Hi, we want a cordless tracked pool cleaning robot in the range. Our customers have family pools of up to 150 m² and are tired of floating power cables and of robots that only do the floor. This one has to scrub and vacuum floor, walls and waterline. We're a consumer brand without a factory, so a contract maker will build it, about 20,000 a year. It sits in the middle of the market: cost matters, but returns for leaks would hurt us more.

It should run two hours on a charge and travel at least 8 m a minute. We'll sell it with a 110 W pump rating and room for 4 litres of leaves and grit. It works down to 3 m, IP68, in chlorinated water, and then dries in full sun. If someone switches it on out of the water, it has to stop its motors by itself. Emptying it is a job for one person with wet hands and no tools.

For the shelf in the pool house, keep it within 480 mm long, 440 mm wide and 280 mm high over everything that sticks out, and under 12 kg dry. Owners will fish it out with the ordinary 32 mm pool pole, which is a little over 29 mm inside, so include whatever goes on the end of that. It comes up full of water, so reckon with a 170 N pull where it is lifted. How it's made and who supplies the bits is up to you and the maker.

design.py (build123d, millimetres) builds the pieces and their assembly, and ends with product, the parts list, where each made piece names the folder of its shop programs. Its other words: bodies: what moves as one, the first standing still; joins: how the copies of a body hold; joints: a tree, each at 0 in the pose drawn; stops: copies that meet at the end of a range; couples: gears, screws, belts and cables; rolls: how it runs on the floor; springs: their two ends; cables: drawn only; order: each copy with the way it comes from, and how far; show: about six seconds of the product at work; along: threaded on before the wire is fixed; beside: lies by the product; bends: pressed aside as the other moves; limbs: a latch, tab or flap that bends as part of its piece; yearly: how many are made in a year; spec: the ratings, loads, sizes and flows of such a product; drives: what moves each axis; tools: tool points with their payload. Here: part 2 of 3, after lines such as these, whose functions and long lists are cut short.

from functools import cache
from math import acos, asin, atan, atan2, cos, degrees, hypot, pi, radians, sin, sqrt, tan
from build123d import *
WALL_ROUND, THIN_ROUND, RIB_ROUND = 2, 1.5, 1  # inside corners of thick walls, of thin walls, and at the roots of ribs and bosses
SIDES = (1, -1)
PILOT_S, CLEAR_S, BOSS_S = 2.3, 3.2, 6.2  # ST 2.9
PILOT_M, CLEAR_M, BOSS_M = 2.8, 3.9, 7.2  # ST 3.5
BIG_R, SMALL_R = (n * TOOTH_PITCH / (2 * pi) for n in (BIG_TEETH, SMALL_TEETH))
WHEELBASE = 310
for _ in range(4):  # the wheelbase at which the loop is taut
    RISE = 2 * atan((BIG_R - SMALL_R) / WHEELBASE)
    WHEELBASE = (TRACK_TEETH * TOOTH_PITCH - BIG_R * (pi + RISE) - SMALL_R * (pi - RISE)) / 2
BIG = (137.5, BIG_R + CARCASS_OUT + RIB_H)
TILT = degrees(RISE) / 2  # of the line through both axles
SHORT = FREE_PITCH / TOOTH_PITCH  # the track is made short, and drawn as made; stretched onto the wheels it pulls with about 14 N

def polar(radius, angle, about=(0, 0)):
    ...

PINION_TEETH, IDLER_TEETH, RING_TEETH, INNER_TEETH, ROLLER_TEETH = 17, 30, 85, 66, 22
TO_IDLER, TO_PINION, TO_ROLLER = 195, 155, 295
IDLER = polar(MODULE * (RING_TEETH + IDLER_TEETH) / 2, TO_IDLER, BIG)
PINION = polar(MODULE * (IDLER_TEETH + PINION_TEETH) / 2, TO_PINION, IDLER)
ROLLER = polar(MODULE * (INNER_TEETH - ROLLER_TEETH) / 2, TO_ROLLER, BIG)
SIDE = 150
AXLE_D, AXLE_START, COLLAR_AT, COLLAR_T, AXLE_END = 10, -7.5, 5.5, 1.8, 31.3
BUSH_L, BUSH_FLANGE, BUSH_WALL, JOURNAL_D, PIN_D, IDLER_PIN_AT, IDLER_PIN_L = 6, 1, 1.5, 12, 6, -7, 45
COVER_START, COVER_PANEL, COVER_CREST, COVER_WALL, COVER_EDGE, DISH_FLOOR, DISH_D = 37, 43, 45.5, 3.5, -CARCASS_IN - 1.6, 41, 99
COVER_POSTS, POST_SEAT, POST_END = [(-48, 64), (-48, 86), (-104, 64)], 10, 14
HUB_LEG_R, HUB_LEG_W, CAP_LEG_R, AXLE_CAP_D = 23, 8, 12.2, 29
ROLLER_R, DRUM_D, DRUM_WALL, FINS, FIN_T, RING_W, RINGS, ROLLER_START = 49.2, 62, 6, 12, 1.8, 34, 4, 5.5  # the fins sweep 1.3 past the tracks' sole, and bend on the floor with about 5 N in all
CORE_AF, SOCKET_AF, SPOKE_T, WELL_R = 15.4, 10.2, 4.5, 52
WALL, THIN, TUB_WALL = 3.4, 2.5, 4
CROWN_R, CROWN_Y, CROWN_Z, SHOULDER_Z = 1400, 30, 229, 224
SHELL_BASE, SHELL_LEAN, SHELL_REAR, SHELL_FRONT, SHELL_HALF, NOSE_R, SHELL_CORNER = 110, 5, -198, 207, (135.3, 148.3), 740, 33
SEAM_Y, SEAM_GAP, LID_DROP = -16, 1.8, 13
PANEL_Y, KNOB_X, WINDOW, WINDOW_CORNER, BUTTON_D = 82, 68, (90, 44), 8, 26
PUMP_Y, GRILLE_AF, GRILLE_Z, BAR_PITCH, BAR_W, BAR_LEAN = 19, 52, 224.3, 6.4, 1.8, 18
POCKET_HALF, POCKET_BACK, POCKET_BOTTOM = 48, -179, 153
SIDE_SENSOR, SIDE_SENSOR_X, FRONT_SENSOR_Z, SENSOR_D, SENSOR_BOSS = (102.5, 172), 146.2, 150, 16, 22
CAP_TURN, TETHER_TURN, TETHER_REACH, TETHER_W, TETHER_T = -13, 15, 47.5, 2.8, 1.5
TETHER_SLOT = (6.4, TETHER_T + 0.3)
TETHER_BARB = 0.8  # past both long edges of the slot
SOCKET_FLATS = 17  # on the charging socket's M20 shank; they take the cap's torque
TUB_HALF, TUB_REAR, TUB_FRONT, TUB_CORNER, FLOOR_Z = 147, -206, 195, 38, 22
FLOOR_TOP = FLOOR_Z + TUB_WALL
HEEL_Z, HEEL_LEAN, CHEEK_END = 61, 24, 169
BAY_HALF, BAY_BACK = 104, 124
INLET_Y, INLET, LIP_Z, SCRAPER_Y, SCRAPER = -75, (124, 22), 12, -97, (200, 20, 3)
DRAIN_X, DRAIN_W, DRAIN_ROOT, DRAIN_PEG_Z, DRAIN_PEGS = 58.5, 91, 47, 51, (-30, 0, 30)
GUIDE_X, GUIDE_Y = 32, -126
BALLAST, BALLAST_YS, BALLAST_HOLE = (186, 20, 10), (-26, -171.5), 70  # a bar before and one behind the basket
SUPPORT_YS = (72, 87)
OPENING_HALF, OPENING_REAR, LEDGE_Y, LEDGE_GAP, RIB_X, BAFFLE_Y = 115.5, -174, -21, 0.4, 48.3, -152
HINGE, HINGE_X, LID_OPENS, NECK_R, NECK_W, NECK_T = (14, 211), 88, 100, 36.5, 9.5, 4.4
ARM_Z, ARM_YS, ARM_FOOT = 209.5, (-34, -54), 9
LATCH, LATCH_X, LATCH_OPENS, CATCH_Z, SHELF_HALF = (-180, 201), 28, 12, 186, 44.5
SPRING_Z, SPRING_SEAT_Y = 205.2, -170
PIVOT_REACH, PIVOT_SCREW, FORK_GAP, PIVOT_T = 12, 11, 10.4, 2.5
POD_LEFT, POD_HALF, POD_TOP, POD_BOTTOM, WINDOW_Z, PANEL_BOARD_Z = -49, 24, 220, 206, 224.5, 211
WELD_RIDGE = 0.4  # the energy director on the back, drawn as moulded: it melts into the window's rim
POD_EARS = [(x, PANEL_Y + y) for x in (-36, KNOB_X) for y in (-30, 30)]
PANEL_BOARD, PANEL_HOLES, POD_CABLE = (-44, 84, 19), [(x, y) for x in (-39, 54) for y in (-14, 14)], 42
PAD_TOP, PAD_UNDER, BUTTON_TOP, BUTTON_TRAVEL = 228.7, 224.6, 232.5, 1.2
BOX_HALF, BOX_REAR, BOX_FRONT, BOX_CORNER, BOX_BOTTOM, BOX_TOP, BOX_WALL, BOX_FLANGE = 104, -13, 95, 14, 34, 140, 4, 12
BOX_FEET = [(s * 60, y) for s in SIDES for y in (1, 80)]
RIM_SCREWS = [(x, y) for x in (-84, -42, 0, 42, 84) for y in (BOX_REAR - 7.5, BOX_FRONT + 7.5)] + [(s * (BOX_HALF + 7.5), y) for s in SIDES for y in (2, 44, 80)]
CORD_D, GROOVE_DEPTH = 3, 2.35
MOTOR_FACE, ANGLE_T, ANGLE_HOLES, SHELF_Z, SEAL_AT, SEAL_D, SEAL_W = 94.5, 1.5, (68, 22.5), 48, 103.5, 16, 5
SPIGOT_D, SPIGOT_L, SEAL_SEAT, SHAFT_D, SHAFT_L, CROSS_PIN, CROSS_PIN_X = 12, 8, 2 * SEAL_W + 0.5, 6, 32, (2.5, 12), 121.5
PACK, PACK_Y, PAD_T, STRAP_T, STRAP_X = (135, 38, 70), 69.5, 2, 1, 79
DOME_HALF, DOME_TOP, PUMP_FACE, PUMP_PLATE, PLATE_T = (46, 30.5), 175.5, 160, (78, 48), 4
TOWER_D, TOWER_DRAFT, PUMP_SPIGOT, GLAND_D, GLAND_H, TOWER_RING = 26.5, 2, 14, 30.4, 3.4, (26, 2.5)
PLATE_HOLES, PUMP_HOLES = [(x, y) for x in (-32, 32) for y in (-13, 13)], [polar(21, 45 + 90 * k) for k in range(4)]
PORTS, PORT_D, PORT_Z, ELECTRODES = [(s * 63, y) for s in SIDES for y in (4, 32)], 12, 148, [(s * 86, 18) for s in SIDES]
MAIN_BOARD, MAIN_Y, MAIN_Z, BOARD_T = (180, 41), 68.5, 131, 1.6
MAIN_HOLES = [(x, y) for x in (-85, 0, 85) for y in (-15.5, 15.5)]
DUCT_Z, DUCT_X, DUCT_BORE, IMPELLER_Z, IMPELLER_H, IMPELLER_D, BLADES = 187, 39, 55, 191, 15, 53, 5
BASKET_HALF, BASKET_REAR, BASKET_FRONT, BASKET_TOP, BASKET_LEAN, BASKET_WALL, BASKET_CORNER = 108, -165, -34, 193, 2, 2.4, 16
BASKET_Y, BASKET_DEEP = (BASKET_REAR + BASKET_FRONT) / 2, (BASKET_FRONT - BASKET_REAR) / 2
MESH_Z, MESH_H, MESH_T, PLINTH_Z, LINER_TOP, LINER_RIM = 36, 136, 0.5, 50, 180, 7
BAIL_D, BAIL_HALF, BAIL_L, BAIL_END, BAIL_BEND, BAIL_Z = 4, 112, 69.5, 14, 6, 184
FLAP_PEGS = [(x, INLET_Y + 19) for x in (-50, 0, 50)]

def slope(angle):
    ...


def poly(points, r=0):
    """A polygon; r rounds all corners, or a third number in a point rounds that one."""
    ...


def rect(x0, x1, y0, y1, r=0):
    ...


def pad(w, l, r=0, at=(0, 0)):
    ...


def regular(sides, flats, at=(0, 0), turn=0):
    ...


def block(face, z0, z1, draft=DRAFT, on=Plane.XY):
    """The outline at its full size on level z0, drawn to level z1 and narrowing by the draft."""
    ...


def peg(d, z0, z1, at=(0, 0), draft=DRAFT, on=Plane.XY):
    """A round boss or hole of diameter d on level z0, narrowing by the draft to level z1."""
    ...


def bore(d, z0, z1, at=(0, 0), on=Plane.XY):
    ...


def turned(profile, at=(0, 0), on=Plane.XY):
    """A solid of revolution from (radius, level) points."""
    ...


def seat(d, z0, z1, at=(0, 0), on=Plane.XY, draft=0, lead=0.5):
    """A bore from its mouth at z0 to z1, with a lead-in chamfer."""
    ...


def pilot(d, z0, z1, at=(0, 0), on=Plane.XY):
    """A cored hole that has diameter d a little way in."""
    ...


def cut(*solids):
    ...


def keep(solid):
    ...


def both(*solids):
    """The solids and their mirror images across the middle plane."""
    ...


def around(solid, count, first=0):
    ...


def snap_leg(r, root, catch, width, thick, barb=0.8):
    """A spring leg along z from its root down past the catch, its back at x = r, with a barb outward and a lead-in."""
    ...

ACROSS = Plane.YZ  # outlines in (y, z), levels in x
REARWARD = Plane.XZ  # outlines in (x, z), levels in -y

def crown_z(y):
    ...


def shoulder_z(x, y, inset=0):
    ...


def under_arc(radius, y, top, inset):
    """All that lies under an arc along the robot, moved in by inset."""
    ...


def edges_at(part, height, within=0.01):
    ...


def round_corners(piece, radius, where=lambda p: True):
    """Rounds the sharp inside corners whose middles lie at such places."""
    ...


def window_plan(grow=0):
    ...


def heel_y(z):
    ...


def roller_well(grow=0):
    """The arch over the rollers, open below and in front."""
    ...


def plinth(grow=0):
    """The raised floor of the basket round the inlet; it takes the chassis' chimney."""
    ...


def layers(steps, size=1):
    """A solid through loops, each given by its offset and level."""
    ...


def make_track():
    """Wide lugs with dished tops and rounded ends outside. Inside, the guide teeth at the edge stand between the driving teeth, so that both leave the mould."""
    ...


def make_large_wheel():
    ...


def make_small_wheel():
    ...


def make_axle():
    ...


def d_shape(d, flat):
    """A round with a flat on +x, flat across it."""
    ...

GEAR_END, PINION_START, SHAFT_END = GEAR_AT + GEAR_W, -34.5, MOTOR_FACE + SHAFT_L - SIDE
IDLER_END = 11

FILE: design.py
@cache
def cover_body(inset=0):
    """The side cover as one solid, moved in by inset: a crowned rim that steps down to a sunk panel, and a dish for the hub cap."""
    rim = [(COVER_EDGE - inset, COVER_START - 2 * (inset > 0)), (COVER_EDGE - 0.2 - inset, 43.4 - 0.7 * inset), (COVER_EDGE - 3 - 0.4 * inset, COVER_CREST - 0.3 - inset), (-15.5, COVER_CREST - inset)]
    ledge = (COVER_PANEL + COVER_CREST) / 2 - inset
    steps = [[(-18, ledge), (-15.5, COVER_CREST - inset)], [(-23, COVER_PANEL - inset), (-20.5, ledge)]]
    r = DISH_D / 2
    with BuildPart() as body:
        add(layers(rim))
        cut(*map(layers, steps))
        add(turned([(r - 1, 41.9 - inset), (r + 6.5, 41.9 - inset), (r + 5, 44.6 - inset), (r - 1, 44.6 - inset)]))
        cut(turned([(0, DISH_FLOOR - inset), (r - 2.5 + 0.5 * inset, DISH_FLOOR - inset), (r + 1.5 + 0.5 * inset, 47 - inset), (0, 47)]))
    return body.part


CAP_SEAT, CAP_FLOOR = COVER_PANEL - 2, AXLE_END + COVER_WALL
REAR_AXLE = (-WHEELBASE, SMALL_R - BIG_R)


def from_big(p):
    return p[0] - BIG[0], p[1] - BIG[1]


def cap_recess():
    r, room = AXLE_CAP_D / 2, 0.55  # room for the vestige of the cap's gate
    return turned([(0, CAP_FLOOR), (r - 1.2, CAP_FLOOR), (r - 1.1, CAP_SEAT), (r + room, CAP_SEAT), (r + room + 0.1, COVER_PANEL + 1), (0, COVER_PANEL + 1)], REAR_AXLE)


@cache
def make_right_cover():
    under = COVER_PANEL - 1.2
    with BuildPart() as cover:
        add(cover_body())
        cut(cover_body(COVER_WALL))
        # cup on the front axle, and windows for the hub cap's legs
        add(peg(20, DISH_FLOOR - 1, AXLE_END))
        cut(peg(14, DISH_FLOOR, CAP_FLOOR), bore(6, AXLE_END, CAP_FLOOR))
        cut(*around(block(rect(HUB_LEG_R - 2.6, HUB_LEG_R + 0.1, -HUB_LEG_W / 2 - 0.1, HUB_LEG_W / 2 + 0.1), DISH_FLOOR - COVER_WALL, DISH_FLOOR, 0), 2))
        # cup on the rear axle, with windows for the cap's legs
        add(peg(AXLE_CAP_D + 3, under, AXLE_END, REAR_AXLE))
        cut(cap_recess(), bore(5.4, AXLE_END, CAP_FLOOR, REAR_AXLE))
        cut(*(Pos(*REAR_AXLE) * w for w in around(block(rect(CAP_LEG_R - 2.6, CAP_LEG_R + 0.1, -3.2, 3.2), AXLE_END, CAP_FLOOR, 0), 2)))
        # screw posts, the post that holds the far end of the idler's pin and the one that keeps the pinion on its shaft
        for p in map(from_big, COVER_POSTS):
            add(peg(BOSS_M + 0.6, under, POST_SEAT, p))
            cut(pilot(PILOT_M, POST_SEAT, under - 1.3, p))
        add([peg(11.4, under, IDLER_END + 0.4, from_big(IDLER)), peg(21, under, GEAR_END + 0.4, from_big(PINION))])
        cut(seat(PIN_D + 0.62, IDLER_END + 0.4, IDLER_PIN_AT + IDLER_PIN_L + 1.2, from_big(IDLER), draft=0.55), peg(16.8, GEAR_END + 0.4, under - 1.3, from_big(PINION)))
    return cover.part


def make_left_cover():
    with BuildPart() as cover:
        add(mirror(make_right_cover(), Plane.XZ, mode=Mode.PRIVATE))
    return cover.part


HUB_CAP_AT, HUB_CAP_TOP, HUB_CAP_R = DISH_FLOOR, 48, 42.5


@cache
def hub_cap_body(inset=0):
    """Three lobes under a shallow dome, with a dished middle and a round boss in it."""
    dome = [(0, 44.4), (12.4, 44.4, RIB_ROUND), (13.4, 43, RIB_ROUND), (15.5, 43, RIB_ROUND), (21, HUB_CAP_TOP, 0.6), (25, HUB_CAP_TOP), (41.5, 44.6), (45, 43.4)]
    with BuildPart() as body:
        with BuildSketch(Plane.XY.offset(HUB_CAP_AT - (inset > 0))):
            Circle(33 - inset)
            with PolarLocations(0, 3, -90):
                Polygon((20, inset - 18.5), (47, inset - 13), (47, 13 - inset), (20, 18.5 - inset), align=None)
            Circle(HUB_CAP_R - inset, mode=Mode.INTERSECT)
        extrude(amount=9, taper=8)
        keep(turned([(0, 36), *((r, z - inset, *corner) for r, z, *corner in dome), (45, 36)][::-1]))
    return body.part


def make_hub_cap():
    with BuildPart() as cap:
        add(hub_cap_body())
        cut(hub_cap_body(1.8))
        round_corners(cap, RIB_ROUND, lambda p: hypot(p.X, p.Y) > HUB_LEG_R + 4)
        # two snap legs into the side cover
        add(around(block(rect(HUB_LEG_R - 1.25, HUB_LEG_R + 0.66, -HUB_LEG_W / 2 - 0.1, HUB_LEG_W / 2 + 0.1), HUB_CAP_TOP - 1.2, HUB_CAP_AT, 0.5), 2))
        round_corners(cap, 0.5, lambda p: p.Z > HUB_CAP_TOP - 2)
        add(around(snap_leg(HUB_LEG_R, HUB_CAP_AT, DISH_FLOOR - COVER_WALL - 0.1, HUB_LEG_W, 1.15, 0.6), 2))
    return cap.part


def make_axle_cap():
    with BuildPart() as cap:
        add(bore(AXLE_CAP_D, CAP_SEAT, COVER_PANEL + 0.4))
        chamfer(cap.edges().sort_by(Axis.Z)[-1], 0.6)
        add(around(snap_leg(CAP_LEG_R, CAP_SEAT, AXLE_END - 0.1, 6, 1.3, 0.7), 2))
    return cap.part


def make_brush_ring():
    r = DRUM_D / 2
    with BuildPart() as ring:
        for s in SIDES:
            end = s * RING_W / 2
            add(peg(DRUM_D, 0, end))
            add(around(block(rect(r - 1, ROLLER_R, -FIN_T / 2, FIN_T / 2), 0, end - s * 0.3), FINS, 180 / FINS))
            cut(peg(DRUM_D - 2 * DRUM_WALL, end, s * DRUM_WALL / 2))
            add(block(regular(6, CORE_AF + 2 * DRUM_WALL), 0, end))
            add(around(block(rect(CORE_AF / 2 + 2, r - 2, -SPOKE_T / 2, SPOKE_T / 2), 0, end), 6))
            cut(block(regular(6, CORE_AF + 0.42), end, 0))
    return ring.part


def make_roller_core():
    with BuildPart() as core:
        with BuildSketch():
            add(regular(6, CORE_AF))
            add(regular(6, SOCKET_AF), mode=Mode.SUBTRACT)
        extrude(amount=RINGS * RING_W)
    return core.part


def make_roller_disc():
    with BuildPart() as disc:
        add([bore(DRUM_D + 10, -3, 0), block(regular(6, SOCKET_AF - 0.1), 0, 16, 0.55)])
        cut(seat(PIN_D + 0.3, -3, 4.5), peg(7, 16, 4.5))
    return disc.part


def make_roller_support():
    y, z = ROLLER
    with BuildPart() as support:
        # a blade that bears on the arch of the chassis, and a sole with a keel
        add(block(rect(-2.2, 2.2, y - 60, y + 14), FLOOR_Z - 3, z + WELL_R, 0.5))
        keep(block(poly([(y - 60, FLOOR_Z - 3), (y - 60, z + 45), (BAY_BACK, z + 45), (y + 11, z + 8, 10), (y + 12, FLOOR_Z - 3)]), -5, 5, 0, ACROSS) & roller_well(-0.2))
        add(block(poly([(-8, SUPPORT_YS[0] - 7, 3), (8, SUPPORT_YS[0] - 7, 3), (8, y - 52), (1.5, y - 42), (-1.5, y - 42), (-8, y - 52)]), FLOOR_Z - 3, FLOOR_Z, 0))
        add(block(rect(-1.6, 1.6, SUPPORT_YS[1] + 4.5, y - 36), FLOOR_Z - 3, FLOOR_Z - 8, 3))
        cut(bore(PIN_D - 0.04, -5, 5, ROLLER, ACROSS), *(bore(CLEAR_M, FLOOR_Z - 3, FLOOR_Z, (0, y)) for y in SUPPORT_YS))
    return support.part


def make_guide_roller():
    with BuildPart() as roller:
        add(turned([(2.15, -5), (4.2, -5), (4.3, -1.2), (5.8, -1.2), (5.9, -5), (7.3, -5), (8, 0), (7.3, 5), (5.9, 5), (5.8, 1.2), (4.3, 1.2), (4.2, 5), (2.15, 5)]))
    return roller.part


def make_scraper():
    return plate(SCRAPER, 1)


def make_drain_flap():
    """Lies on the heel of the chassis: suction holds it shut, and water runs out past it when the robot is lifted."""
    t = 1.6 / cos(radians(HEEL_LEAN))
    low, high = 30, DRAIN_PEG_Z + 5
    with BuildPart() as flap:
        add(block(poly([(heel_y(low), low), (heel_y(high), high), (heel_y(high) - t, high), (heel_y(low) - t, low)]), -DRAIN_W / 2, DRAIN_W / 2, 0, ACROSS))
        y = -heel_y(DRAIN_PEG_Z)
        stud = [(0, y + 0.9), (1.5, y + 0.9), (1.5, y - 4.6), (2.2, y - 4.6), (1, y - 8), (0, y - 8)]
        add([turned(stud, (x, DRAIN_PEG_Z), REARWARD) for x in DRAIN_PEGS])
    return flap.part


# Lid fittings, panel and accessories


def make_pivot_bracket():
    """A fork for a 4 mm pin."""
    half = FORK_GAP / 2
    cheek = poly([(-4.2, -PIVOT_T - 3), (PIVOT_REACH + 3, -PIVOT_T - 3), (PIVOT_REACH + 2.9, -0.5), (PIVOT_REACH - 3.2, -0.5), (4, 4.2, 3), (-4, 4.2, 3.5)])
    with BuildPart() as bracket:
        add(block(rect(-PIVOT_SCREW - 4, PIVOT_SCREW + 4, PIVOT_REACH - 3.5, PIVOT_REACH + 4, 2), -PIVOT_T, 0, 0))
        add(both(block(cheek, half, half + 2.8, 0, ACROSS) & block(rect(half, half + 2.8, -9, 20), -PIVOT_T - 3, 5)))
        cut(bore(3.96, -10, 10, on=ACROSS), *(bore(CLEAR_S, -PIVOT_T, 0, (s * PIVOT_SCREW, PIVOT_REACH)) for s in SIDES))
    return bracket.part


# The open arm's spoke meets the lower edge of the shell's step at the seam.
STEP_EDGE = (SEAM_Y + SEAM_GAP / 2 + WALL - 0.3 - HINGE[0], shoulder_z(HINGE_X + NECK_T / 2, SEAM_Y + 3.5, LID_DROP + WALL) - HINGE[1])
SPOKE = 360 + degrees(atan2(STEP_EDGE[1], STEP_EDGE[0]) + asin(NECK_W / 2 / hypot(*STEP_EDGE))) + LID_OPENS


def make_hinge_arm():
    """Swan neck about the hinge's axis, which is z here.."""
    foot, toe, outer, inner = ARM_Z - HINGE[1], ARM_YS[1] - HINGE[0] - 5, NECK_R + NECK_W / 2, NECK_R - NECK_W / 2
    with BuildPart() as arm:
        with BuildSketch() as neck:
            Circle(outer)
            Circle(inner, mode=Mode.SUBTRACT)
            Polygon((0, foot), (-60, foot), (-60, -60), polar(80, SPOKE), (0, 0), align=None, mode=Mode.INTERSECT)
            with Locations(polar(outer / 2 - 0.2, SPOKE)):
                Rectangle(outer - 0.4, NECK_W, rotation=SPOKE)
        for s in SIDES:
            extrude(neck.sketch, amount=s * NECK_T / 2)
            add([peg(8.2, 0, s * 5), block(rect(toe, -NECK_R - 1, foot - 2.5, foot + 0.02), 0, s * 5, 0.5)])
            add(block(poly([(toe + 5, foot - 1), (toe + 5, foot - ARM_FOOT), (-outer - 3.5, foot - ARM_FOOT), polar(outer - 1, 212), (-NECK_R, foot - 1)]), 0, s * NECK_T / 2, 0))
        add([bore(7.4, -foot, ARM_FOOT - foot, (y - HINGE[0], 0), REARWARD) for y in ARM_YS])
        cut(bore(4.2, -5, 5), *(bore(CLEAR_S, -foot - 1, -foot + ARM_FOOT + 1, (y - HINGE[0], 0), REARWARD) for y in ARM_YS))
    return arm.part


LATCH_FACE, LATCH_TOP, LATCH_BOTTOM = -190.6, 207.6, 179


def make_latch():
    """A dished paddle with two pairs of hooked lugs; it turns about the x axis of LATCH."""
    y, z, back = *LATCH, LATCH_FACE + 3.4
    high, leaning = LATCH_TOP - LATCH_BOTTOM, Plane((0, LATCH_FACE, LATCH_TOP), (1, 0, 0), (0, -1, slope(SHELL_LEAN)))
    toe, wall = y + PIVOT_REACH - 2.2, POCKET_BACK - 0.4
    lug = poly([(back - 1, z + 4), (y + 1.5, z + 3.8, 2), (y + 4, z + 0.5, 2), (y + 4.2, z - PIVOT_T - 0.03), (toe, z - PIVOT_T - 0.08), (toe, z - 6), (wall, z - 8), (wall, CATCH_Z - 0.45),
                (wall + 2.5, CATCH_Z - 0.5), (wall + 2.5, CATCH_Z - 1.7), (wall - 1.5, CATCH_Z - 5), (back - 3, CATCH_Z - 5.2)])
    with BuildPart() as latch:
        add(block(pad(2 * POCKET_HALF - 2, high, 6, (0, -high / 2)), -3.4, 0, 3, leaning))
        cut(block(pad(2 * POCKET_HALF - 11, high - 8, 4, (0, -high / 2)), 0, -1.2, 50, leaning))
        for x in (LATCH_X - 3.5, LATCH_X + 3.5):
            add(both(block(lug, x - 1.5, x + 1.5, 0, ACROSS) & block(rect(x - 1.5, x + 1.5, 170, 215), -back + 3, 165, on=REARWARD)))
        add(peg(3.2, -back + 1, -back - 3, (0, SPRING_Z), on=REARWARD))
        cut(bore(4.2, -40, 40, LATCH, ACROSS))
    return latch.part


SPRING_LENGTH, SPRING_FREE, SPRING_D, SPRING_WIRE = SPRING_SEAT_Y - LATCH_FACE - 3.4, 22, 4.9, 0.7


def make_latch_spring():
    with BuildPart() as spring:
        with BuildSketch():
            Circle(SPRING_D / 2)
            Circle(SPRING_D / 2 - SPRING_WIRE, mode=Mode.SUBTRACT)
        extrude(amount=SPRING_LENGTH)
    return spring.part


def pod_plan(inset=0):
    r = POD_HALF - inset
    return poly([(POD_LEFT + inset, PANEL_Y - r, 8 - inset), (KNOB_X + r, PANEL_Y - r, r - 1), (KNOB_X + r, PANEL_Y + r, r - 1), (POD_LEFT + inset, PANEL_Y + r, 8 - inset)])


def window_body(inset=0):
    return block(pod_plan(inset), POD_BOTTOM - (inset > 0), POD_TOP - inset, 1) + block(window_plan(-0.3 - inset), POD_TOP - 1 - inset, WINDOW_Z - inset, 1)


def make_panel_window():
    with BuildPart() as window:
        add(window_body())
        add([block(pad(9, 12, 3, (x, y + (2 if y < PANEL_Y else -2))), POD_BOTTOM, POD_BOTTOM + THIN, 0) for x, y in POD_EARS])
        cut(window_body(2), bore(13, POD_TOP - 3, POD_TOP, (KNOB_X, PANEL_Y)), *(bore(CLEAR_S, POD_BOTTOM, POD_BOTTOM + THIN, p) for p in POD_EARS))
        round_corners(window, RIB_ROUND, lambda p: p.Z > POD_TOP - 2.5)
        add([peg(3.6, WINDOW_Z, WINDOW_Z + 0.8, (s * 34, PANEL_Y + 18), 20) for s in SIDES])
    return window.part


def make_panel_back():
    with BuildPart() as back:
        add(block(pod_plan(), POD_BOTTOM, POD_BOTTOM - THIN, 0))
        add(block(pod_plan(2.15), POD_BOTTOM, POD_BOTTOM + 2, 1) - block(pod_plan(3.5), POD_BOTTOM + 2, POD_BOTTOM, 1))
        add(block(pod_plan(0.7), POD_BOTTOM, POD_BOTTOM + WELD_RIDGE, 30) - block(pod_plan(1.3), POD_BOTTOM, POD_BOTTOM + WELD_RIDGE, -30))
        places = [(x, PANEL_Y + y) for x, y in PANEL_HOLES]
        add([peg(BOSS_S, POD_BOTTOM - 1, end, p) for p in places for end in (PANEL_BOARD_Z, POD_BOTTOM - 5.5)] + [peg(11, POD_BOTTOM - 1, POD_BOTTOM - 9, (POD_CABLE, PANEL_Y))])
        cut(*(pilot(PILOT_S, PANEL_BOARD_Z, POD_BOTTOM - 3.6, p) for p in places), pilot(7, POD_BOTTOM - 9, POD_BOTTOM, (POD_CABLE, PANEL_Y)))
    return back.part


def make_panel_board():
    left, right, half = PANEL_BOARD
    with BuildPart() as board:
        add(block(poly([(left, -half, 3), (right, -half, 15), (right, half, 15), (left, half, 3)]), 0, BOARD_T, 0))
        cut(*(bore(3.2, 0, BOARD_T, p) for p in PANEL_HOLES))
    return board.part


BOOT_T, SWITCH_H, BUTTON_DISH, DISH_R = 1.5, 5, 0.8, 70
BUTTON_FLANGE_R = BUTTON_D / 2 + 1.4  # it leaves room for the vestige of the gate


def make_button_boot():
    """Its diaphragm is small: 3 m of water press it with 1.4 N, and the switch takes 5 N."""
    pip = PANEL_BOARD_Z + BOARD_T + SWITCH_H + 0.1 - POD_TOP
    with BuildPart() as boot:
        add(turned([(0, pip), (2, pip), (2.2, 0.7), (5.4, 0.7), (5.4, -1.5), (6.4, -1.5), (6.4, 0), (16, 0), (16, BOOT_T), (0, BOOT_T)]))
    return boot.part


def make_button():
    r, rest = BUTTON_D / 2, POD_TOP + BOOT_T
    with BuildPart() as button:
        add(turned([(0, rest), (1.5, rest), (1.6, BUTTON_TOP - 2.7, RIB_ROUND), (r - 2.1, BUTTON_TOP - 2, RIB_ROUND), (r - 1.9, rest + BUTTON_TRAVEL), (BUTTON_FLANGE_R, rest + BUTTON_TRAVEL), (BUTTON_FLANGE_R, PAD_UNDER), (r + 0.1, PAD_UNDER), (r, BUTTON_TOP, 1.5), (0, BUTTON_TOP)]))
        with Locations((0, 0, BUTTON_TOP - BUTTON_DISH + DISH_R)):
            Sphere(DISH_R, mode=Mode.SUBTRACT)
    return button.part


CAP_Z, CAP_TOP, CAP_AF, CAP_TAP, SOCKET_D, SOCKET_H, FINE_PITCH, STUD_D, STUD_H = PAD_TOP + 1.5, 245, 26, 9.8, 20, 9, 1.5, 4.6, 2.4
CAP_COLLAR, RECESS_D, RECESS_H = 29, 25.4, 1.55  # the recess squeezes the 19 x 2 O-ring by 20 % and is 70 % full


def make_charging_cap():
    r, neck = STUD_D / 2, CAP_TOP + STUD_H
    with BuildPart() as cap:
        add(block(regular(6, CAP_AF + 0.5), CAP_Z, CAP_TOP, 1))
        keep(turned([(0, CAP_Z), (15.4, CAP_Z), (15.2, CAP_TOP - 1), (14, CAP_TOP), (0, CAP_TOP)]))
        add(peg(CAP_COLLAR, CAP_Z, CAP_Z + 3, draft=1))
        add(turned([(0, CAP_TOP), (r, CAP_TOP), (r, neck), (r + 0.7, neck), (r + 0.1, neck + 1.2), (0, neck + 1.2)]))
        cut(peg(2.2, CAP_TOP - THIN, CAP_TOP + 1))
        cut(bore(SOCKET_D, CAP_Z, CAP_Z + CAP_TAP), bore(SOCKET_D - FINE_PITCH, CAP_Z, CAP_TOP - THIN), seat(RECESS_D, CAP_Z, CAP_Z + RECESS_H, lead=0.3))  # M20 x 1.5 and the O-ring's seat
    return cap.part


def make_tether():
    """From the cap's stud forward and down through the fascia's slot."""
    high, under = CAP_TOP + TETHER_T / 2, crown_z(PANEL_Y + TETHER_REACH) - THIN - 0.15
    with BuildPart() as tether:
        with BuildSketch(Plane.YZ):
            with BuildLine() as path:
                FilletPolyline((13.5, high), (TETHER_REACH, high), (TETHER_REACH, under - 1), radius=12)
            trace(path.line, TETHER_T)
        extrude(amount=TETHER_W / 2, both=True)
        with BuildSketch(Plane.XY.offset(CAP_TOP)):
            Circle(4.6)
            add(poly([(-4.1, 0), (4.1, 0), (3.6, 11), (TETHER_W / 2 + 0.1, 15), (-TETHER_W / 2 - 0.1, 15), (-3.6, 11)]))
            with Locations((0, 6.5)):
                SlotOverall(5.6, 2.4, rotation=90, mode=Mode.SUBTRACT)
        extrude(amount=TETHER_T)
        add(bore(7, CAP_TOP, CAP_TOP + STUD_H - 0.2))
        cut(bore(STUD_D + 0.15, CAP_TOP, CAP_TOP + 3))
        wide = TETHER_SLOT[1] / 2 + TETHER_BARB
        barb = poly([(TETHER_REACH + s * half, under - drop) for s in SIDES for half, drop in ((wide, 0), (wide, 0.8), (0.5, 3.2))[::s]])
        add(block(barb, -TETHER_W / 2, TETHER_W / 2, 0, ACROSS))
    return tether.part


SHANK_D, SHANK_L, COLLAR_D, COLLAR_L, HOOK_W, HOOK_T = 29, 98, 36, 18, 15, 12  # the shank fits a 32 mm pool pole
SOCKET_END = SHANK_L + COLLAR_L - 3.5
SHANK_IN, SHANK_HOLES = SOCKET_END - 0.7, ((8, 14), (7, 83))  # it is cemented into the collar, and seats in the round of its floor


def hook_bore():
    with BuildPart() as socket:
        add(peg(SHANK_D + 0.4, -SHANK_L, -SOCKET_END, on=REARWARD))
        fillet(socket.edges().sort_by(Axis.Y)[-1], RIB_ROUND)
    return socket.part


def make_hook_shank():
    with BuildPart() as shank:
        with BuildSketch(REARWARD):
            Circle(SHANK_D / 2)
            Circle(SHANK_D / 2 - THIN, mode=Mode.SUBTRACT)
        extrude(amount=-SHANK_IN)
        cut(*(bore(d, -20, 20, (0, y)) for d, y in SHANK_HOLES))
    return shank.part


def make_hook():
    """Lies along y, parted on z = 0."""
    top = SHANK_L + COLLAR_L
    course = [(1, top - 2), (2.5, top + 10), (21, top + 27), (37, top + 47), (37, top + 77), (22, top + 97), (-1, top + 103), (-26, top + 94), (-46, top + 74)]
    with BuildPart() as hook:
        with BuildLine(mode=Mode.PRIVATE) as path:
            Spline(*course)
        line = path.line.edge()

        def band(half, t0, t1, z):
            t1 = min(t1, 1)
            sides = [[line @ (t := t0 + (t1 - t0) * k / 24) + (line % t).cross(Vector(0, 0, s * half)) for k in range(25)] for s in SIDES]
            ends = [Edge.make_line(sides[0][i], sides[1][i]) if t < 1 else Edge.make_three_point_arc(sides[0][i], line @ 1 + (line % 1) * half, sides[1][i]) for i, t in ((0, t0), (-1, t1))]
            return Pos(0, 0, z) * Wire([Edge.make_spline(sides[0]), ends[1], Edge.make_spline(sides[1]), ends[0]])

        gap = 0.006
        for s in SIDES:
            add(Solid.make_loft([band(HOOK_W / 2, 0, 1, 0), band(HOOK_W / 2 - 0.3, 0, 1, s * HOOK_T / 2)], ruled=True))
            marks = (0.006, 0.15, 0.3, 0.44, 0.6, 0.74, 0.88, 1.02)
            cut(*(Solid.make_loft([band(HOOK_W / 2 - 2.4, a + gap, b - gap, s * (HOOK_T / 2 + 0.1)), band(HOOK_W / 2 - 2.6, a + gap + 0.001, b - gap - 0.001, s * 1.5)], ruled=True) for a, b in zip(marks, marks[1:])))
        round_corners(hook, RIB_ROUND)
        add(turned([(0, -SHANK_L), (COLLAR_D / 2, -SHANK_L), (COLLAR_D / 2, 1.5 - top), (0, -top)], on=REARWARD))
        cut(hook_bore())
    return hook.part


# Sealed box, pump and filter: all of it


def box_plan(grow=0):
    return rect(-BOX_HALF - grow, BOX_HALF + grow, BOX_REAR - grow, BOX_FRONT + grow, BOX_CORNER + grow)


def box_body(inset=0):
    with BuildPart() as body:
        add(block(box_plan(-inset), BOX_TOP, BOX_BOTTOM + inset, 0.75))
        fillet(body.edges().group_by(Axis.Z)[0], BOX_WALL + WALL_ROUND - inset)
    return body.part


def shaft_ports():
    """One stepped pin forms the seat of two lip seals and the bore for the gearmotor's spigot, so the shaft is centred in its seals."""
    return both(seat(SEAL_D, SEAL_AT + SEAL_SEAT, SEAL_AT, PINION, ACROSS), bore(SPIGOT_D + 0.05, SEAL_AT, 98, PINION, ACROSS))


ANGLE_SCREWS = [(s * ANGLE_HOLES[0], PINION[0] + d * ANGLE_HOLES[1]) for s in SIDES for d in SIDES]
STRAP_SCREWS = [(s * STRAP_X, PACK_Y) for s in SIDES]
BOX_FLOOR = BOX_BOTTOM + BOX_WALL


@cache
def make_motor_box():
    with BuildPart() as box:
        add([box_body(), Solid.make_loft([Pos(0, 0, BOX_TOP - h) * box_plan(grow).outer_wire() for grow, h in ((BOX_FLANGE, 0), (BOX_FLANGE - 0.05, 4), (-1, 4.3))], ruled=True)])
        add(both(peg(23, BOX_HALF - 2, SEAL_AT + SEAL_SEAT, PINION, on=ACROSS)))
        round_corners(box, WALL_ROUND)
        add([peg(BOSS_M, BOX_TOP - 3, BOX_TOP - 12, p) for p in RIM_SCREWS] + [peg(BOSS_M + 0.6, BOX_BOTTOM + 1, FLOOR_TOP, p) for p in BOX_FEET])
        cut(box_body(BOX_WALL))
        # bosses for the motor angles and the strap, and the pack's cradle
        add([peg(BOSS_M + 0.4, BOX_FLOOR - 1, SHELF_Z, p) for p in ANGLE_SCREWS + STRAP_SCREWS])
        add(block(pad(60, 2.2, 0, (0, PACK_Y - PACK[1] / 2 - 1.3)), BOX_FLOOR - 1, SHELF_Z + 4))
        add(both(block(rect(37.4, 39.6, PACK_Y + PACK[1] / 2 + 0.05, BOX_FRONT - 2), BOX_FLOOR - 1, SHELF_Z + 4)))
        round_corners(box, RIB_ROUND, lambda p: p.Z < BOX_FLOOR + 0.01 and p.Y < PACK_Y + 15)
        cut(block(box_plan(2.6), BOX_TOP, BOX_TOP - GROOVE_DEPTH, 0) - block(box_plan(-1.6), BOX_TOP, BOX_TOP - 3, 0))
        round_corners(box, 0.5, lambda p: p.Z > BOX_TOP - 3)  # the gasket's groove
        cut(*shaft_ports())
        cut(*(pilot(PILOT_M, SHELF_Z, BOX_FLOOR, p) for p in ANGLE_SCREWS + STRAP_SCREWS))
        cut(*(pilot(PILOT_M, BOX_TOP, BOX_TOP - 12, p) for p in RIM_SCREWS), *(pilot(PILOT_M, FLOOR_TOP, FLOOR_TOP + 10, p) for p in BOX_FEET))
    return box.part


def make_box_gasket():
    with BuildPart() as gasket:
        with BuildSketch(Plane.YZ):
            with Locations((BOX_REAR - 0.5, 0)):
                Circle(CORD_D / 2)
        sweep(path=box_plan(0.5).outer_wire())
    return gasket.part


def dome(inset=0):
    with BuildPart() as body:
        add(block(pad(2 * (DOME_HALF[0] - inset), 2 * (DOME_HALF[1] - inset), 14 - inset, (0, PUMP_Y)), BOX_TOP - (inset > 0), DOME_TOP - inset))
        fillet(body.edges().group_by(Axis.Z)[-1], BOX_WALL + WALL_ROUND - inset)
    return body.part


LID_TOP, PLATE_TOP, TOWER_TOP = BOX_TOP + BOX_WALL, PUMP_FACE + PLATE_T, DOME_TOP + SEAL_SEAT
DUCT_SCREWS = [(s * DUCT_X, PUMP_Y) for s in SIDES]
ELECTRODE_Z = LID_TOP + 5

@cache
def make_box_cover():
    plate_holes, board_holes = [(x, PUMP_Y + y) for x, y in PLATE_HOLES], [(x, MAIN_Y + y) for x, y in MAIN_HOLES]
    with BuildPart() as cover:
        add([block(box_plan(BOX_FLANGE), BOX_TOP, LID_TOP), dome()])
        round_corners(cover, WALL_ROUND)
        add([peg(19, LID_TOP - 1, PORT_Z, p) for p in PORTS] + [peg(9, LID_TOP - 1, ELECTRODE_Z, p) for p in ELECTRODES])
        add([peg(BOSS_M + 0.4, DOME_TOP - 2, DUCT_Z, p) for p in DUCT_SCREWS])
        # ribs against the water's pressure
        add([block(rect(x - 1.2, x + 1.2, PUMP_Y + DOME_HALF[1] - 1.5, BOX_FRONT), LID_TOP - 1, LID_TOP + 8) for x in (-21, 21)])
        add([block(rect(-BOX_HALF + 4, BOX_HALF - 4, y - 1.2, y + 1.2), LID_TOP - 1, LID_TOP + 7) for y in (58, 80)])
        cut(dome(BOX_WALL))
        add([peg(BOSS_M + 0.2, DOME_TOP - BOX_WALL + 1, PLATE_TOP, p) for p in plate_holes] + [peg(BOSS_S + 0.2, BOX_TOP + 1, MAIN_Z, p) for p in board_holes])
        # a collar round the pump plate's tower, with the gland of its O-ring
        add(peg(GLAND_D + 5.2, DOME_TOP - BOX_WALL + 1, PLATE_TOP, (0, PUMP_Y)))
        round_corners(cover, RIB_ROUND, lambda p: p.Z < LID_TOP + 6 or abs(p.Z - DOME_TOP + BOX_WALL) < 0.01)
        cut(seat(GLAND_D, PLATE_TOP, PLATE_TOP + GLAND_H, (0, PUMP_Y)), peg(TOWER_D + 0.15, PLATE_TOP + GLAND_H, DOME_TOP, (0, PUMP_Y)))
        cut(*(bore(PORT_D, BOX_TOP, PORT_Z, p) for p in PORTS), *(seat(4.1, ELECTRODE_Z, BOX_TOP, p) for p in ELECTRODES))  # M12 x 1.5
        cut(*(bore(CLEAR_M, BOX_TOP, LID_TOP, p) for p in RIM_SCREWS), *(pilot(PILOT_M, DUCT_Z, DOME_TOP, p) for p in DUCT_SCREWS))
        cut(*(pilot(PILOT_M, PLATE_TOP, PUMP_FACE + 13.6, p) for p in plate_holes), *(pilot(PILOT_S, MAIN_Z, BOX_TOP, p) for p in board_holes))
    return cover.part


ANGLE_FOOT, ANGLE_HALF, ANGLE_UP, BEND_R = 32, (21, 27.5), 21, 1.5
MOTOR_HOLES = [polar(15.5, 60 * k) for k in range(6)]  # the face of a 37 mm gearmotor: six M3 on a 31 circle


def make_motor_angle():
    """Takes the gearmotor's torque; its long foot gives to the height that the spigot sets. The motor's face bears on x = 0 and its axis is the x axis."""
    down = SHELF_Z - PINION[1]
    t, half = ANGLE_T, ANGLE_HALF[1]
    with BuildPart() as angle:
        add(block(poly([(-ANGLE_FOOT, down), (t, down, BEND_R + t), (t, ANGLE_UP), (0, ANGLE_UP), (0, down + t, BEND_R), (-ANGLE_FOOT, down + t)]), -half, half, 0, REARWARD))
        keep(block(poly([(-half, down - 1), (half, down - 1), (half, down + 8), (ANGLE_HALF[0], ANGLE_UP, 3), (-ANGLE_HALF[0], ANGLE_UP, 3), (-half, down + 8)]), -ANGLE_FOOT, t, 0, ACROSS))
        cut(bore(SPIGOT_D + 0.2, -1, 3, on=ACROSS), *(bore(3.4, -1, 3, p, ACROSS) for p in MOTOR_HOLES))
        cut(*(bore(CLEAR_M, down, down + t, (ANGLE_HOLES[0] - MOTOR_FACE, s * ANGLE_HOLES[1])) for s in SIDES))
    return angle.part


PACK_Z, STRAP_W, STRAP_END, STRAP_IN = BOX_FLOOR + PAD_T - 0.6, 20, STRAP_X + 7, PACK[0] / 2 + 0.6
STRAP_H = PACK_Z + PACK[2] - SHELF_Z


def make_pack_strap():
    t, r = STRAP_T, BEND_R
    half = [(STRAP_IN, STRAP_H, r), (STRAP_IN, 0, r + t), (STRAP_END, 0), (STRAP_END, t), (STRAP_IN + t, t, r), (STRAP_IN + t, STRAP_H + t, r + t)]
    with BuildPart() as strap:
        add(block(poly(half + [(-p[0], *p[1:]) for p in half[::-1]]), -STRAP_W / 2, STRAP_W / 2, 0, REARWARD))
        cut(*(bore(CLEAR_M, 0, t, (s * STRAP_X, 0)) for s in SIDES))
    return strap.part


def plate(size, r, holes=()):
    with BuildPart() as piece:
        with BuildSketch():
            RectangleRounded(*size[:2], r)
            for d, at in holes:
                with Locations(at):
                    Circle(d / 2, mode=Mode.SUBTRACT)
        extrude(amount=size[2])
    return piece.part


PACK_PAD, FRONT_MESH, SIDE_MESH = (PACK[0] - 5, PACK[1] - 4, PAD_T), (180, MESH_H, MESH_T), (96, MESH_H, MESH_T)


def pump_plate_body():
    """The plate with its tower and screw holes, standing on the motor's face."""
    with BuildPart() as body:
        add([block(pad(*PUMP_PLATE, 8), 0, PLATE_T, 3), peg(TOWER_D, PLATE_T, TOWER_TOP - PUMP_FACE, draft=TOWER_DRAFT)])
        chamfer(body.edges().sort_by(Axis.Z)[-1], 1)
        fillet([e for e in edges_at(body.part, lambda x, y: PLATE_T) if (e @ 0.5).length < TOWER_D], 0.8)
        cut(*(peg(d + 0.6, PLATE_T, 0, p, 5) for d, places in ((3.5, PUMP_HOLES), (CLEAR_M + 0.1, PLATE_HOLES)) for p in places))
    return body.part


def make_pump_plate():
    """Its tower stands in the water that enters the pump, and cools the motor. One stepped bore takes both seals and the motor's spigot."""
    top = TOWER_TOP - PUMP_FACE
    with BuildPart() as piece:
        add(pump_plate_body())
        cut(seat(SEAL_D, top, top - 2 * SEAL_W), bore(SEAL_D - 0.5, top, top - SEAL_SEAT), bore(PUMP_SPIGOT, 0, top))
    return piece.part


def make_pack_pad():
    return plate(PACK_PAD, 3)


def make_ballast():
    with BuildPart() as bar:
        Box(*BALLAST, align=(Align.CENTER, Align.CENTER, Align.MIN))
        cut(*(bore(4, 0, BALLAST[2], (s * BALLAST_HOLE, 0)) for s in SIDES))  # M4
    return bar.part


def make_long_mesh():
    return plate(FRONT_MESH, 2)


def make_short_mesh():
    return plate(SIDE_MESH, 2)


def make_main_board():
    return plate((*MAIN_BOARD, BOARD_T), 3, [(3.2, p) for p in MAIN_HOLES])


ELECTRODE = [(0, -14), (1.6, -14), (2, -13.5), (2, 0), (3.5, 0), (3.5, 1.2), (3, 1.8), (0, 1.8)]


def make_electrode():
    with BuildPart() as pin:
        add(turned(ELECTRODE))
    return pin.part


BLADE_T, BLADE_ROOT, BLADE_TIP = 2.8, (6.5, 3.2, 6), (IMPELLER_D / 2 + 1, 11.5, 6)  # radius, half chord, half rise: 90 of pitch at the tip


def blade():
    """A twisted blade on +x, steeper at its root."""
    sections = []
    for r, chord, rise in (BLADE_ROOT, BLADE_TIP):
        mid, t = IMPELLER_H / 2, BLADE_T / 2
        low, high = (mid - rise, mid + rise)
        corners = [(-chord, high - t), (chord, low - t), (chord, low + t), (-chord, high + t)]
        sections.append(Wire.make_polygon([(r, y, z) for y, z in corners]))
    return Solid.make_loft(sections, ruled=True)


def make_impeller():
    with BuildPart() as impeller:
        add(around(blade(), BLADES))
        keep(bore(IMPELLER_D, -1, 20))
        add([peg(16, IMPELLER_H / 2, end, draft=1) for end in (0, IMPELLER_H)])
        cut(block(d_shape(8.35, 7.35), 0, IMPELLER_H))
    return impeller.part


DUCT_H = GRILLE_Z - 3.4 - DUCT_Z


def make_duct():
    r = DUCT_BORE / 2
    with BuildPart() as duct:
        add(turned([(r + 4, 0), (r + 7.4, 0), (r + 7.4, THIN), (r + 2.5, THIN + 1.5), (r + 2.1, DUCT_H), (r - 0.4, DUCT_H), (r, 3, 3)]))
        add(both(block(rect(r + 4.5, DUCT_X + 5, -6, 6, 4), 0, THIN, 0)))
        add(around(block(rect(r + 4.1, r + 7.2, -1.1, 1.1), 0, DOME_TOP + 1 - DUCT_Z), 20, 9))  # finger guard
        cut(*(bore(CLEAR_M, 0, THIN, (s * DUCT_X, 0)) for s in SIDES))
    return duct.part


CORNER_FLOAT_R = WALL_ROUND + 1


def make_corner_float():
    with BuildPart() as piece:
        add(block(pad(27, 56, 5), 0, 84, 1))
        fillet(piece.edges().group_by(Axis.Z)[0], CORNER_FLOAT_R)
    return piece.part


SIDE_FLOAT_T, SIDE_FLOAT_TOP, FRONT_FLOAT_TOP, LID_FLOAT_Z, LID_FLOAT_FRONT = 36, 152, 188, 197, -36


def make_side_float():
    """Lies on the flank, about the pinion's shank; its step and grooves let the sealed box down with its flange, seal boss, shaft and cross pin."""
    low, deep = 33 - PINION[1], SIDE_FLOAT_T
    with BuildPart() as piece:
        add([block(rect(-42, 42, low, SIDE_FLOAT_TOP - PINION[1], 4), 0, deep - BOX_FLANGE, 1), block(rect(-41.5, 41.5, low + 0.5, BOX_TOP - 13.5 - PINION[1], 4), deep - BOX_FLANGE, deep, 1)])
        cut(peg(17, deep, 0, draft=1), block(rect(-13.5, 13.5, -13.5, 90, 4), deep, deep - 10, 1), block(rect(-8, 8, 0, 90), deep, deep - 22.5, 1))
    return piece.part


def make_front_float():
    """Lies on the back of the bay, clear of the sealed box and its screws; the notch is for the front sensor."""
    with BuildPart() as piece:
        add(block(rect(-102, 102, 97, FRONT_FLOAT_TOP, 4), 0, 12, 1))
        cut(block(rect(-11, 11, 80, FRONT_SENSOR_Z + 11, 4), 12, 0, 1))
    return piece.part


def make_lid_float():
    with BuildPart() as piece:
        add(block(rect(1 - RIB_X, RIB_X - 1, BAFFLE_Y + 1, LID_FLOAT_FRONT, 4), LID_FLOAT_Z, CROWN_Z, 1))
        keep(under_arc(CROWN_R, CROWN_Y, CROWN_Z, THIN))
    return piece.part


def basket_plan(grow=0):
    return rect(-BASKET_HALF - grow, BASKET_HALF + grow, BASKET_REAR - grow, BASKET_FRONT + grow, BASKET_CORNER + grow)


def basket_band(inset, top, bottom):
    """The basket's taper between two levels, moved in by inset."""
    return block(basket_plan(-inset - (BASKET_TOP - top) * slope(BASKET_LEAN)), top, bottom, BASKET_LEAN)


def basket_body(inset=0):
    return basket_band(inset, BASKET_TOP, FLOOR_TOP + inset) - plinth(inset)


def basket_windows():
    """The windows and the bail's eyes by the way that their slide leaves: front, rear, right, left."""
    rows = [(MESH_Z + 4, MESH_Z + MESH_H / 2 - 2.5), (MESH_Z + MESH_H / 2 + 2.5, MESH_Z + MESH_H - 4)]
    long = [rect(x - 19.5, x + 19.5, *row, 2) for x in (-66, -22, 22, 66) for row in rows]
    short = [rect(BASKET_Y + y - 20.5, BASKET_Y + y + 20.5, *row, 2) for y in (-23, 23) for row in rows]
    right = [block(w, BASKET_HALF + 1, BASKET_HALF - 9, 0, ACROSS) for w in short] + [bore(BAIL_D + 0.8, BASKET_HALF + 1, BASKET_HALF - 4, (BASKET_Y, BAIL_Z), ACROSS)]
    front, rear = ([block(w, -y - s, -y + 9 * s, 0, REARWARD) for w in long] for y, s in ((BASKET_FRONT, 1), (BASKET_REAR, -1)))
    return front, rear, right, [w.mirror(Plane.YZ) for w in right]


@cache
def make_basket():
    with BuildPart() as basket:
        # the flange is cut away where the bail swings, and in front for a finger; its ends stop the bail upright
        with BuildSketch(Plane.XY.offset(BASKET_TOP)):
            add(basket_plan(5.6))
            add([rect(s * 92, s * 130, BASKET_Y - BAIL_D / 2, 0) for s in SIDES] + [rect(-30, 30, BASKET_Y, 0)], mode=Mode.SUBTRACT)
        extrude(amount=-THIN)
        add(basket_body())
        cut(basket_body(BASKET_WALL), *(w for side in basket_windows() for w in side))
        cut(block(pad(*INLET, 4, (0, INLET_Y)), PLINTH_Z - 3, PLINTH_Z, 0))
        cut(*(bore(3.2, PLINTH_Z - 3, PLINTH_Z, p) for p in FLAP_PEGS))
    return basket.part


def make_bail():
    """Carries the basket. Hard-drawn wire, its ends sprung into the eyes; the load draws them further in. It turns about x."""
    half = [(BAIL_HALF - BAIL_END, 0), (BAIL_HALF, 0), (BAIL_HALF, BAIL_L)]
    with BuildPart() as bail:
        with BuildLine() as path:
            FilletPolyline(*half, *((-x, y) for x, y in half[::-1]), radius=BAIL_BEND)
        with BuildSketch(Plane.YZ.offset(half[0][0])) as section:
            Circle(BAIL_D / 2)
        sweep(section.sketch, path.line)
    return bail.part


def make_basket_lid():
    """Lies on the basket's rim and lifts off; in the robot the ribs of the filter lid hold it down."""
    with BuildPart() as lid:
        add(block(basket_plan(), BASKET_TOP, BASKET_TOP + 2, 0))
        add(block(basket_plan(-BASKET_WALL - 0.3), BASKET_TOP, BASKET_TOP - 6, BASKET_LEAN) - block(basket_plan(-BASKET_WALL - 2.1), BASKET_TOP - 6, BASKET_TOP))
        # two finger wells with a grip between them
        add([block(pad(74, 26, 8, (0, BASKET_Y + s * 16)), BASKET_TOP + 1, BASKET_TOP - 18, 3) for s in SIDES])
        cut(*(block(pad(70, 22, 6, (0, BASKET_Y + s * 16)), BASKET_TOP + 2, BASKET_TOP - 16, 3) for s in SIDES))
    return lid.part


INLET_FLAP, FLAP_Y, FLAP_ROOT = (138, 40, 1.5), INLET_Y + 4, 10


def make_inlet_flap():
    """Three barbed studs hold its root on the basket's plinth."""
    under = -BASKET_WALL - 0.1
    with BuildPart() as flap:
        add(plate(INLET_FLAP, 4))
        add([turned([(0, 0), (1.5, 0), (1.5, under), (2.2, under), (1, under - 3.4), (0, under - 3.4)], (x, y - FLAP_Y)) for x, y in FLAP_PEGS])
    return flap.part


# Bought parts


def solid_of(profile):
    with BuildPart() as piece:
        add(turned(profile))
    return piece.part


def screw(d, length, head, high, point):
    """A pan-head screw with a cross recess."""
    with BuildPart() as piece:
        add(turned([(0, -length), (d / 2 - point[0], -length), (d / 2, point[1] - length), (d / 2, 0), (head / 2, 0), (head / 2, 0.55 * high), (0.32 * head, high), (0, high)]))
        cut(*around(block(pad(0.5 * head, 0.12 * head), high, 0.4 * high, 0), 4)[:2])
    return piece.part


def tapping(d, length):
    return screw(d, length, 1.9 * d, 0.83 * d, (0.4 * d, 0.8 * d))


def machine_screw(d, length):
    return screw(d, length, *{3: (5.6, 2.4), 4: (8, 3.1), 5: (9.5, 3.7)}[d], (0.12 * d, 0.12 * d))


def dowel(d, length):
    return solid_of([(0, 0), (0.4 * d, 0), (d / 2, 0.1 * d), (d / 2, length - 0.1 * d), (0.4 * d, length), (0, length)])


def spring_pin(d, length):
    """A coiled pin for a hole of diameter d, nearly as closed as it sits there."""
    r, inside = d / 2 + 0.02, 0.3 * d
    return solid_of([(inside, 0), (0.42 * d, 0), (r, 0.7), (r, length - 0.7), (0.42 * d, length), (inside, length)])


def ring(inside, outside, high):
    return solid_of([(inside / 2, 0), (outside / 2, 0), (outside / 2, high), (inside / 2, high)])


def nut(d, flats, high, collar=0):
    with BuildPart() as piece:
        add(block(regular(6, flats), 0, high, 0))
        if collar:
            add(peg(flats - 0.6, high, high + collar, draft=20))
        cut(bore(d, 0, high + collar))
    return piece.part


def lip_seal(shaft):
    r, out = shaft / 2, SEAL_D / 2 + 0.12
    return solid_of([(r + 0.8, 0), (out, 0), (out, SEAL_W), (out - 1.2, SEAL_W), (out - 1.2, 1.2), (r + 1.6, 1.2), (r + 1.6, 4.2), (r, 4.2), (r, 3.2)])


NOSE_D, NOSE_H, PLUG_H = 8, 10, 34


def make_bulkhead_socket(pins):
    with BuildPart() as socket:
        add([bore(PORT_D, -8, 0), block(regular(6, 15), 0, 3.5, 0), bore(NOSE_D, 3.5, NOSE_H)])
        cut(bore(7, -8, -4.5), *around(bore(1, NOSE_H, NOSE_H - 4, (1.9, 0)), pins))
    return socket.part


def make_plug():
    """Stands on its socket's origin. It is slim enough to be threaded through the seats of the sensors and the charging socket."""
    return solid_of([(NOSE_D / 2, 4.5), (5.2, 4.5), (5.2, 13), (4.6, 13), (4.6, PLUG_H - 8), (2.8, PLUG_H), (0, PLUG_H), (0, NOSE_H), (NOSE_D / 2, NOSE_H)])


def o_ring(inside, cord):
    with BuildPart() as piece:
        Torus((inside + cord) / 2, cord / 2)
    return piece.part


GEARMOTOR_L, PUMP_L = 62, 52


def make_gearmotor():
    r = SPIGOT_D / 2 - 0.02
    with BuildPart() as motor:
        add(turned([(3.05, SPIGOT_L), (r - 0.6, SPIGOT_L), (r, SPIGOT_L - 1), (r, 0), (18.5, 0), (18.5, -24), (17.3, -24), (17.3, 7 - GEARMOTOR_L), (14, 7 - GEARMOTOR_L), (14, -GEARMOTOR_L), (0, -GEARMOTOR_L), (0, -16), (3.05, -16)]))
        cut(*(bore(3, 0, -6, p) for p in MOTOR_HOLES))
    return motor.part


def make_gearmotor_shaft():
    r = SHAFT_D / 2
    with BuildPart() as shaft:
        add(turned([(0, -15.9), (r, -15.9), (r, SHAFT_L - 1.5), (r - 0.7, SHAFT_L), (0, SHAFT_L)]))
        cut(bore(CROSS_PIN[0], -r, r, (0, CROSS_PIN_X - MOTOR_FACE), REARWARD))
    return shaft.part


def make_pump_stator():
    r = PUMP_SPIGOT / 2 - 0.02
    with BuildPart() as motor:
        inside = [(4.5, -1), (11, -1), (11, -8), (20, -8), (20, -12), (13.5, -12), (13.5, -40), (20, -40), (20, -43), (11, -43), (11, -50), (0, -50)]
        add(turned([(0, -PUMP_L), (24, -PUMP_L), (25, 1 - PUMP_L), (25, 0), (r, 0), (r, 2.5), (r - 0.5, 3), (4.5, 3), *inside]))
        cut(*(bore(3, 0, -7, p) for p in PUMP_HOLES))
    return motor.part


def make_pump_rotor():
    hub = IMPELLER_Z - PUMP_FACE
    with BuildPart() as rotor:
        add(turned([(0, -49.5), (4, -49.5), (4, -43), (5.5, -43), (5.5, -40), (13, -40), (13, -12), (5.5, -12), (5.5, -8), (4, -8), (4, hub), (0, hub)]))
        add([block(d_shape(8, 7), hub, hub + IMPELLER_H - 0.1, 0), bore(6, hub, hub + IMPELLER_H + 10)])
    return rotor.part


def make_battery_pack():
    w, d, h = PACK
    with BuildPart() as pack:  # fourteen upright 18650 cells in a sleeve, the protection board on top
        with BuildSketch():
            with GridLocations((w - 19.6) / 6, d - 19.6, 7, 2):
                Circle(9.8)
            Rectangle(w - 6, d - 6)
        extrude(amount=h - 3)
        add(block(pad(w - 6, d - 6, 3), h - 3, h, 0))
    return pack.part


def make_sensor():
    r = SENSOR_D / 2 - 0.05
    return solid_of([(0, -21), (4, -21), (4, -17), (r - 0.5, -17), (r, -16), (r, 0), (10, 0), (10, 1.2), (9, 2), (6.5, 2), (6.5, 1.6), (0, 1.6)])


def make_socket():
    with BuildPart() as socket:
        add(turned([(0, -20), (6, -20), (6, -13), (10, -13), (10, 0), (14, 0), (14, 1.5), (10, 1.5), (10, SOCKET_H), (7.5, SOCKET_H), (7.5, 2), (0, 2)]))
        add([bore(2, 2, SOCKET_H - 1.5, (s * 3, 0)) for s in SIDES])
        cut(*both(block(rect(SOCKET_FLATS / 2, SOCKET_D, -SOCKET_D, SOCKET_D), -13, 0, 0)))
    return socket.part


def make_switch():
    with BuildPart() as switch:
        add([block(pad(6, 6), 0, 3.5, 0), bore(3.5, 3.5, SWITCH_H)])
    return switch.part


def make_pole_pin():
    """Goes through the pole and the hook's shank; its bow closes round the pole."""
    with BuildPart() as pin:
        with BuildLine() as path:
            FilletPolyline((2, 0), (2, 22), (44, 22), (44, 0), radius=14)
        with BuildSketch(Plane((2, 0, 0), (1, 0, 0), (0, 1, 0))) as section:
            Circle(1.25)
        sweep(section.sketch, path.line)
        add(bore(6, 0, 46, on=ACROSS))
    return pin.part


def make_fine_filter():
    """A pleated liner inside the basket: the flow presses it on the mesh, and a soft rim above and below the windows seals it on the wall."""
    low, pleats, rims = FLOOR_TOP + BASKET_WALL, 56, []
    for z in (low - 1, LINER_TOP + 1):
        grow = -BASKET_WALL - MESH_T - (BASKET_TOP - z) * slope(BASKET_LEAN)
        valley, ridge = (basket_plan(grow - g).outer_wire() for g in (1.4, 4.2))
        rims.append(Wire.make_polygon([(ridge if k % 2 else valley) @ (k / pleats / 2) + Vector(0, 0, z) for k in range(2 * pleats)]))
    with BuildPart() as liner:
        add(basket_band(BASKET_WALL + MESH_T + 0.05, LINER_TOP, low))
        add([basket_band(BASKET_WALL - 0.2, top, top - LINER_RIM) for top in (LINER_TOP, low + LINER_RIM)])
        cut(Solid.make_loft(rims, ruled=True))
    return liner.part


# Places


def outboard(side, at, phase=0, level=0):
    """On the axis through at = (y, z), with z outward from the flank and x turned to the phase."""
    return Location(Plane((side * (SIDE + level), *at), (0, *polar(1, phase)), (side, 0, 0)))


def facing(point, way):
    """A screw's place: its head bears at point and looks along way."""
    return Location(Plane(point, z_dir=way))


def meshing(phase, teeth, way, other):
    """The phase of the gear that lies toward way and meshes with a gear at this phase."""
    return way + 180 - (0.5 - (way - phase) * teeth / 360) * 360 / other


def mesh_place(way, reach):
    """On the basket's inner wall that looks along -way."""
    z = MESH_Z + MESH_H / 2
    out = reach - BASKET_WALL - (BASKET_TOP - z) * slope(BASKET_LEAN)
    inward = (-way[0], -way[1], slope(BASKET_LEAN))
    return Location(Plane((way[0] * out, BASKET_Y + way[1] * out, z), (-way[1], way[0], 0), inward))


UP, DOWN = (0, 0, 1), (0, 0, -1)
IDLER_PHASE = meshing(TILT, RING_TEETH, TO_IDLER, IDLER_TEETH)
PINION_PHASE = meshing(IDLER_PHASE, IDLER_TEETH, TO_PINION, PINION_TEETH)
ROLLER_PHASE = TO_ROLLER + (TILT - TO_ROLLER) * INNER_TEETH / ROLLER_TEETH
TRACK_AT = (BIG[0] - (1 - SHORT) * (WHEELBASE + SMALL_R - BIG_R) / 2, BIG[1] - (1 - SHORT) * BIG_R)  # on the floor, and equally short at both ends
FLOAT_AT = (122.5, 142, ROLLER[1] + WELL_R + TUB_WALL)
HINGE_PINS, LATCH_PINS, GUIDE_PINS = ([(s * x, *at) for s in SIDES] for x, at in ((HINGE_X, HINGE), (LATCH_X, LATCH), (GUIDE_X, (GUIDE_Y, LIP_Z))))
SIDE_PORT, PANEL_PORT, FRONT_PORT, CHARGER_PORT = PORTS
SOCKET_AT, PUMP_AT, HOOK_AT = (-KNOB_X, PANEL_Y), (0, PUMP_Y), Location((-416, 243, COLLAR_D / 2), 20)

if __name__ == "__main__":
    st29x9, st29x16, st35x9, st35x13, st35x32, st42x16 = (tapping(*size) for size in ((2.9, 9.5), (2.9, 16), (3.5, 9.5), (3.5, 13), (3.5, 32), (4.2, 16)))
    m3x6, m3x10, m4x10, m5x10 = (machine_screw(*size) for size in ((3, 6), (3, 10), (4, 10), (5, 10)))
    track, large_wheel, small_wheel, axle, hub_cap, axle_cap = make_track(), make_large_wheel(), make_small_wheel(), make_axle(), make_hub_cap(), make_axle_cap()
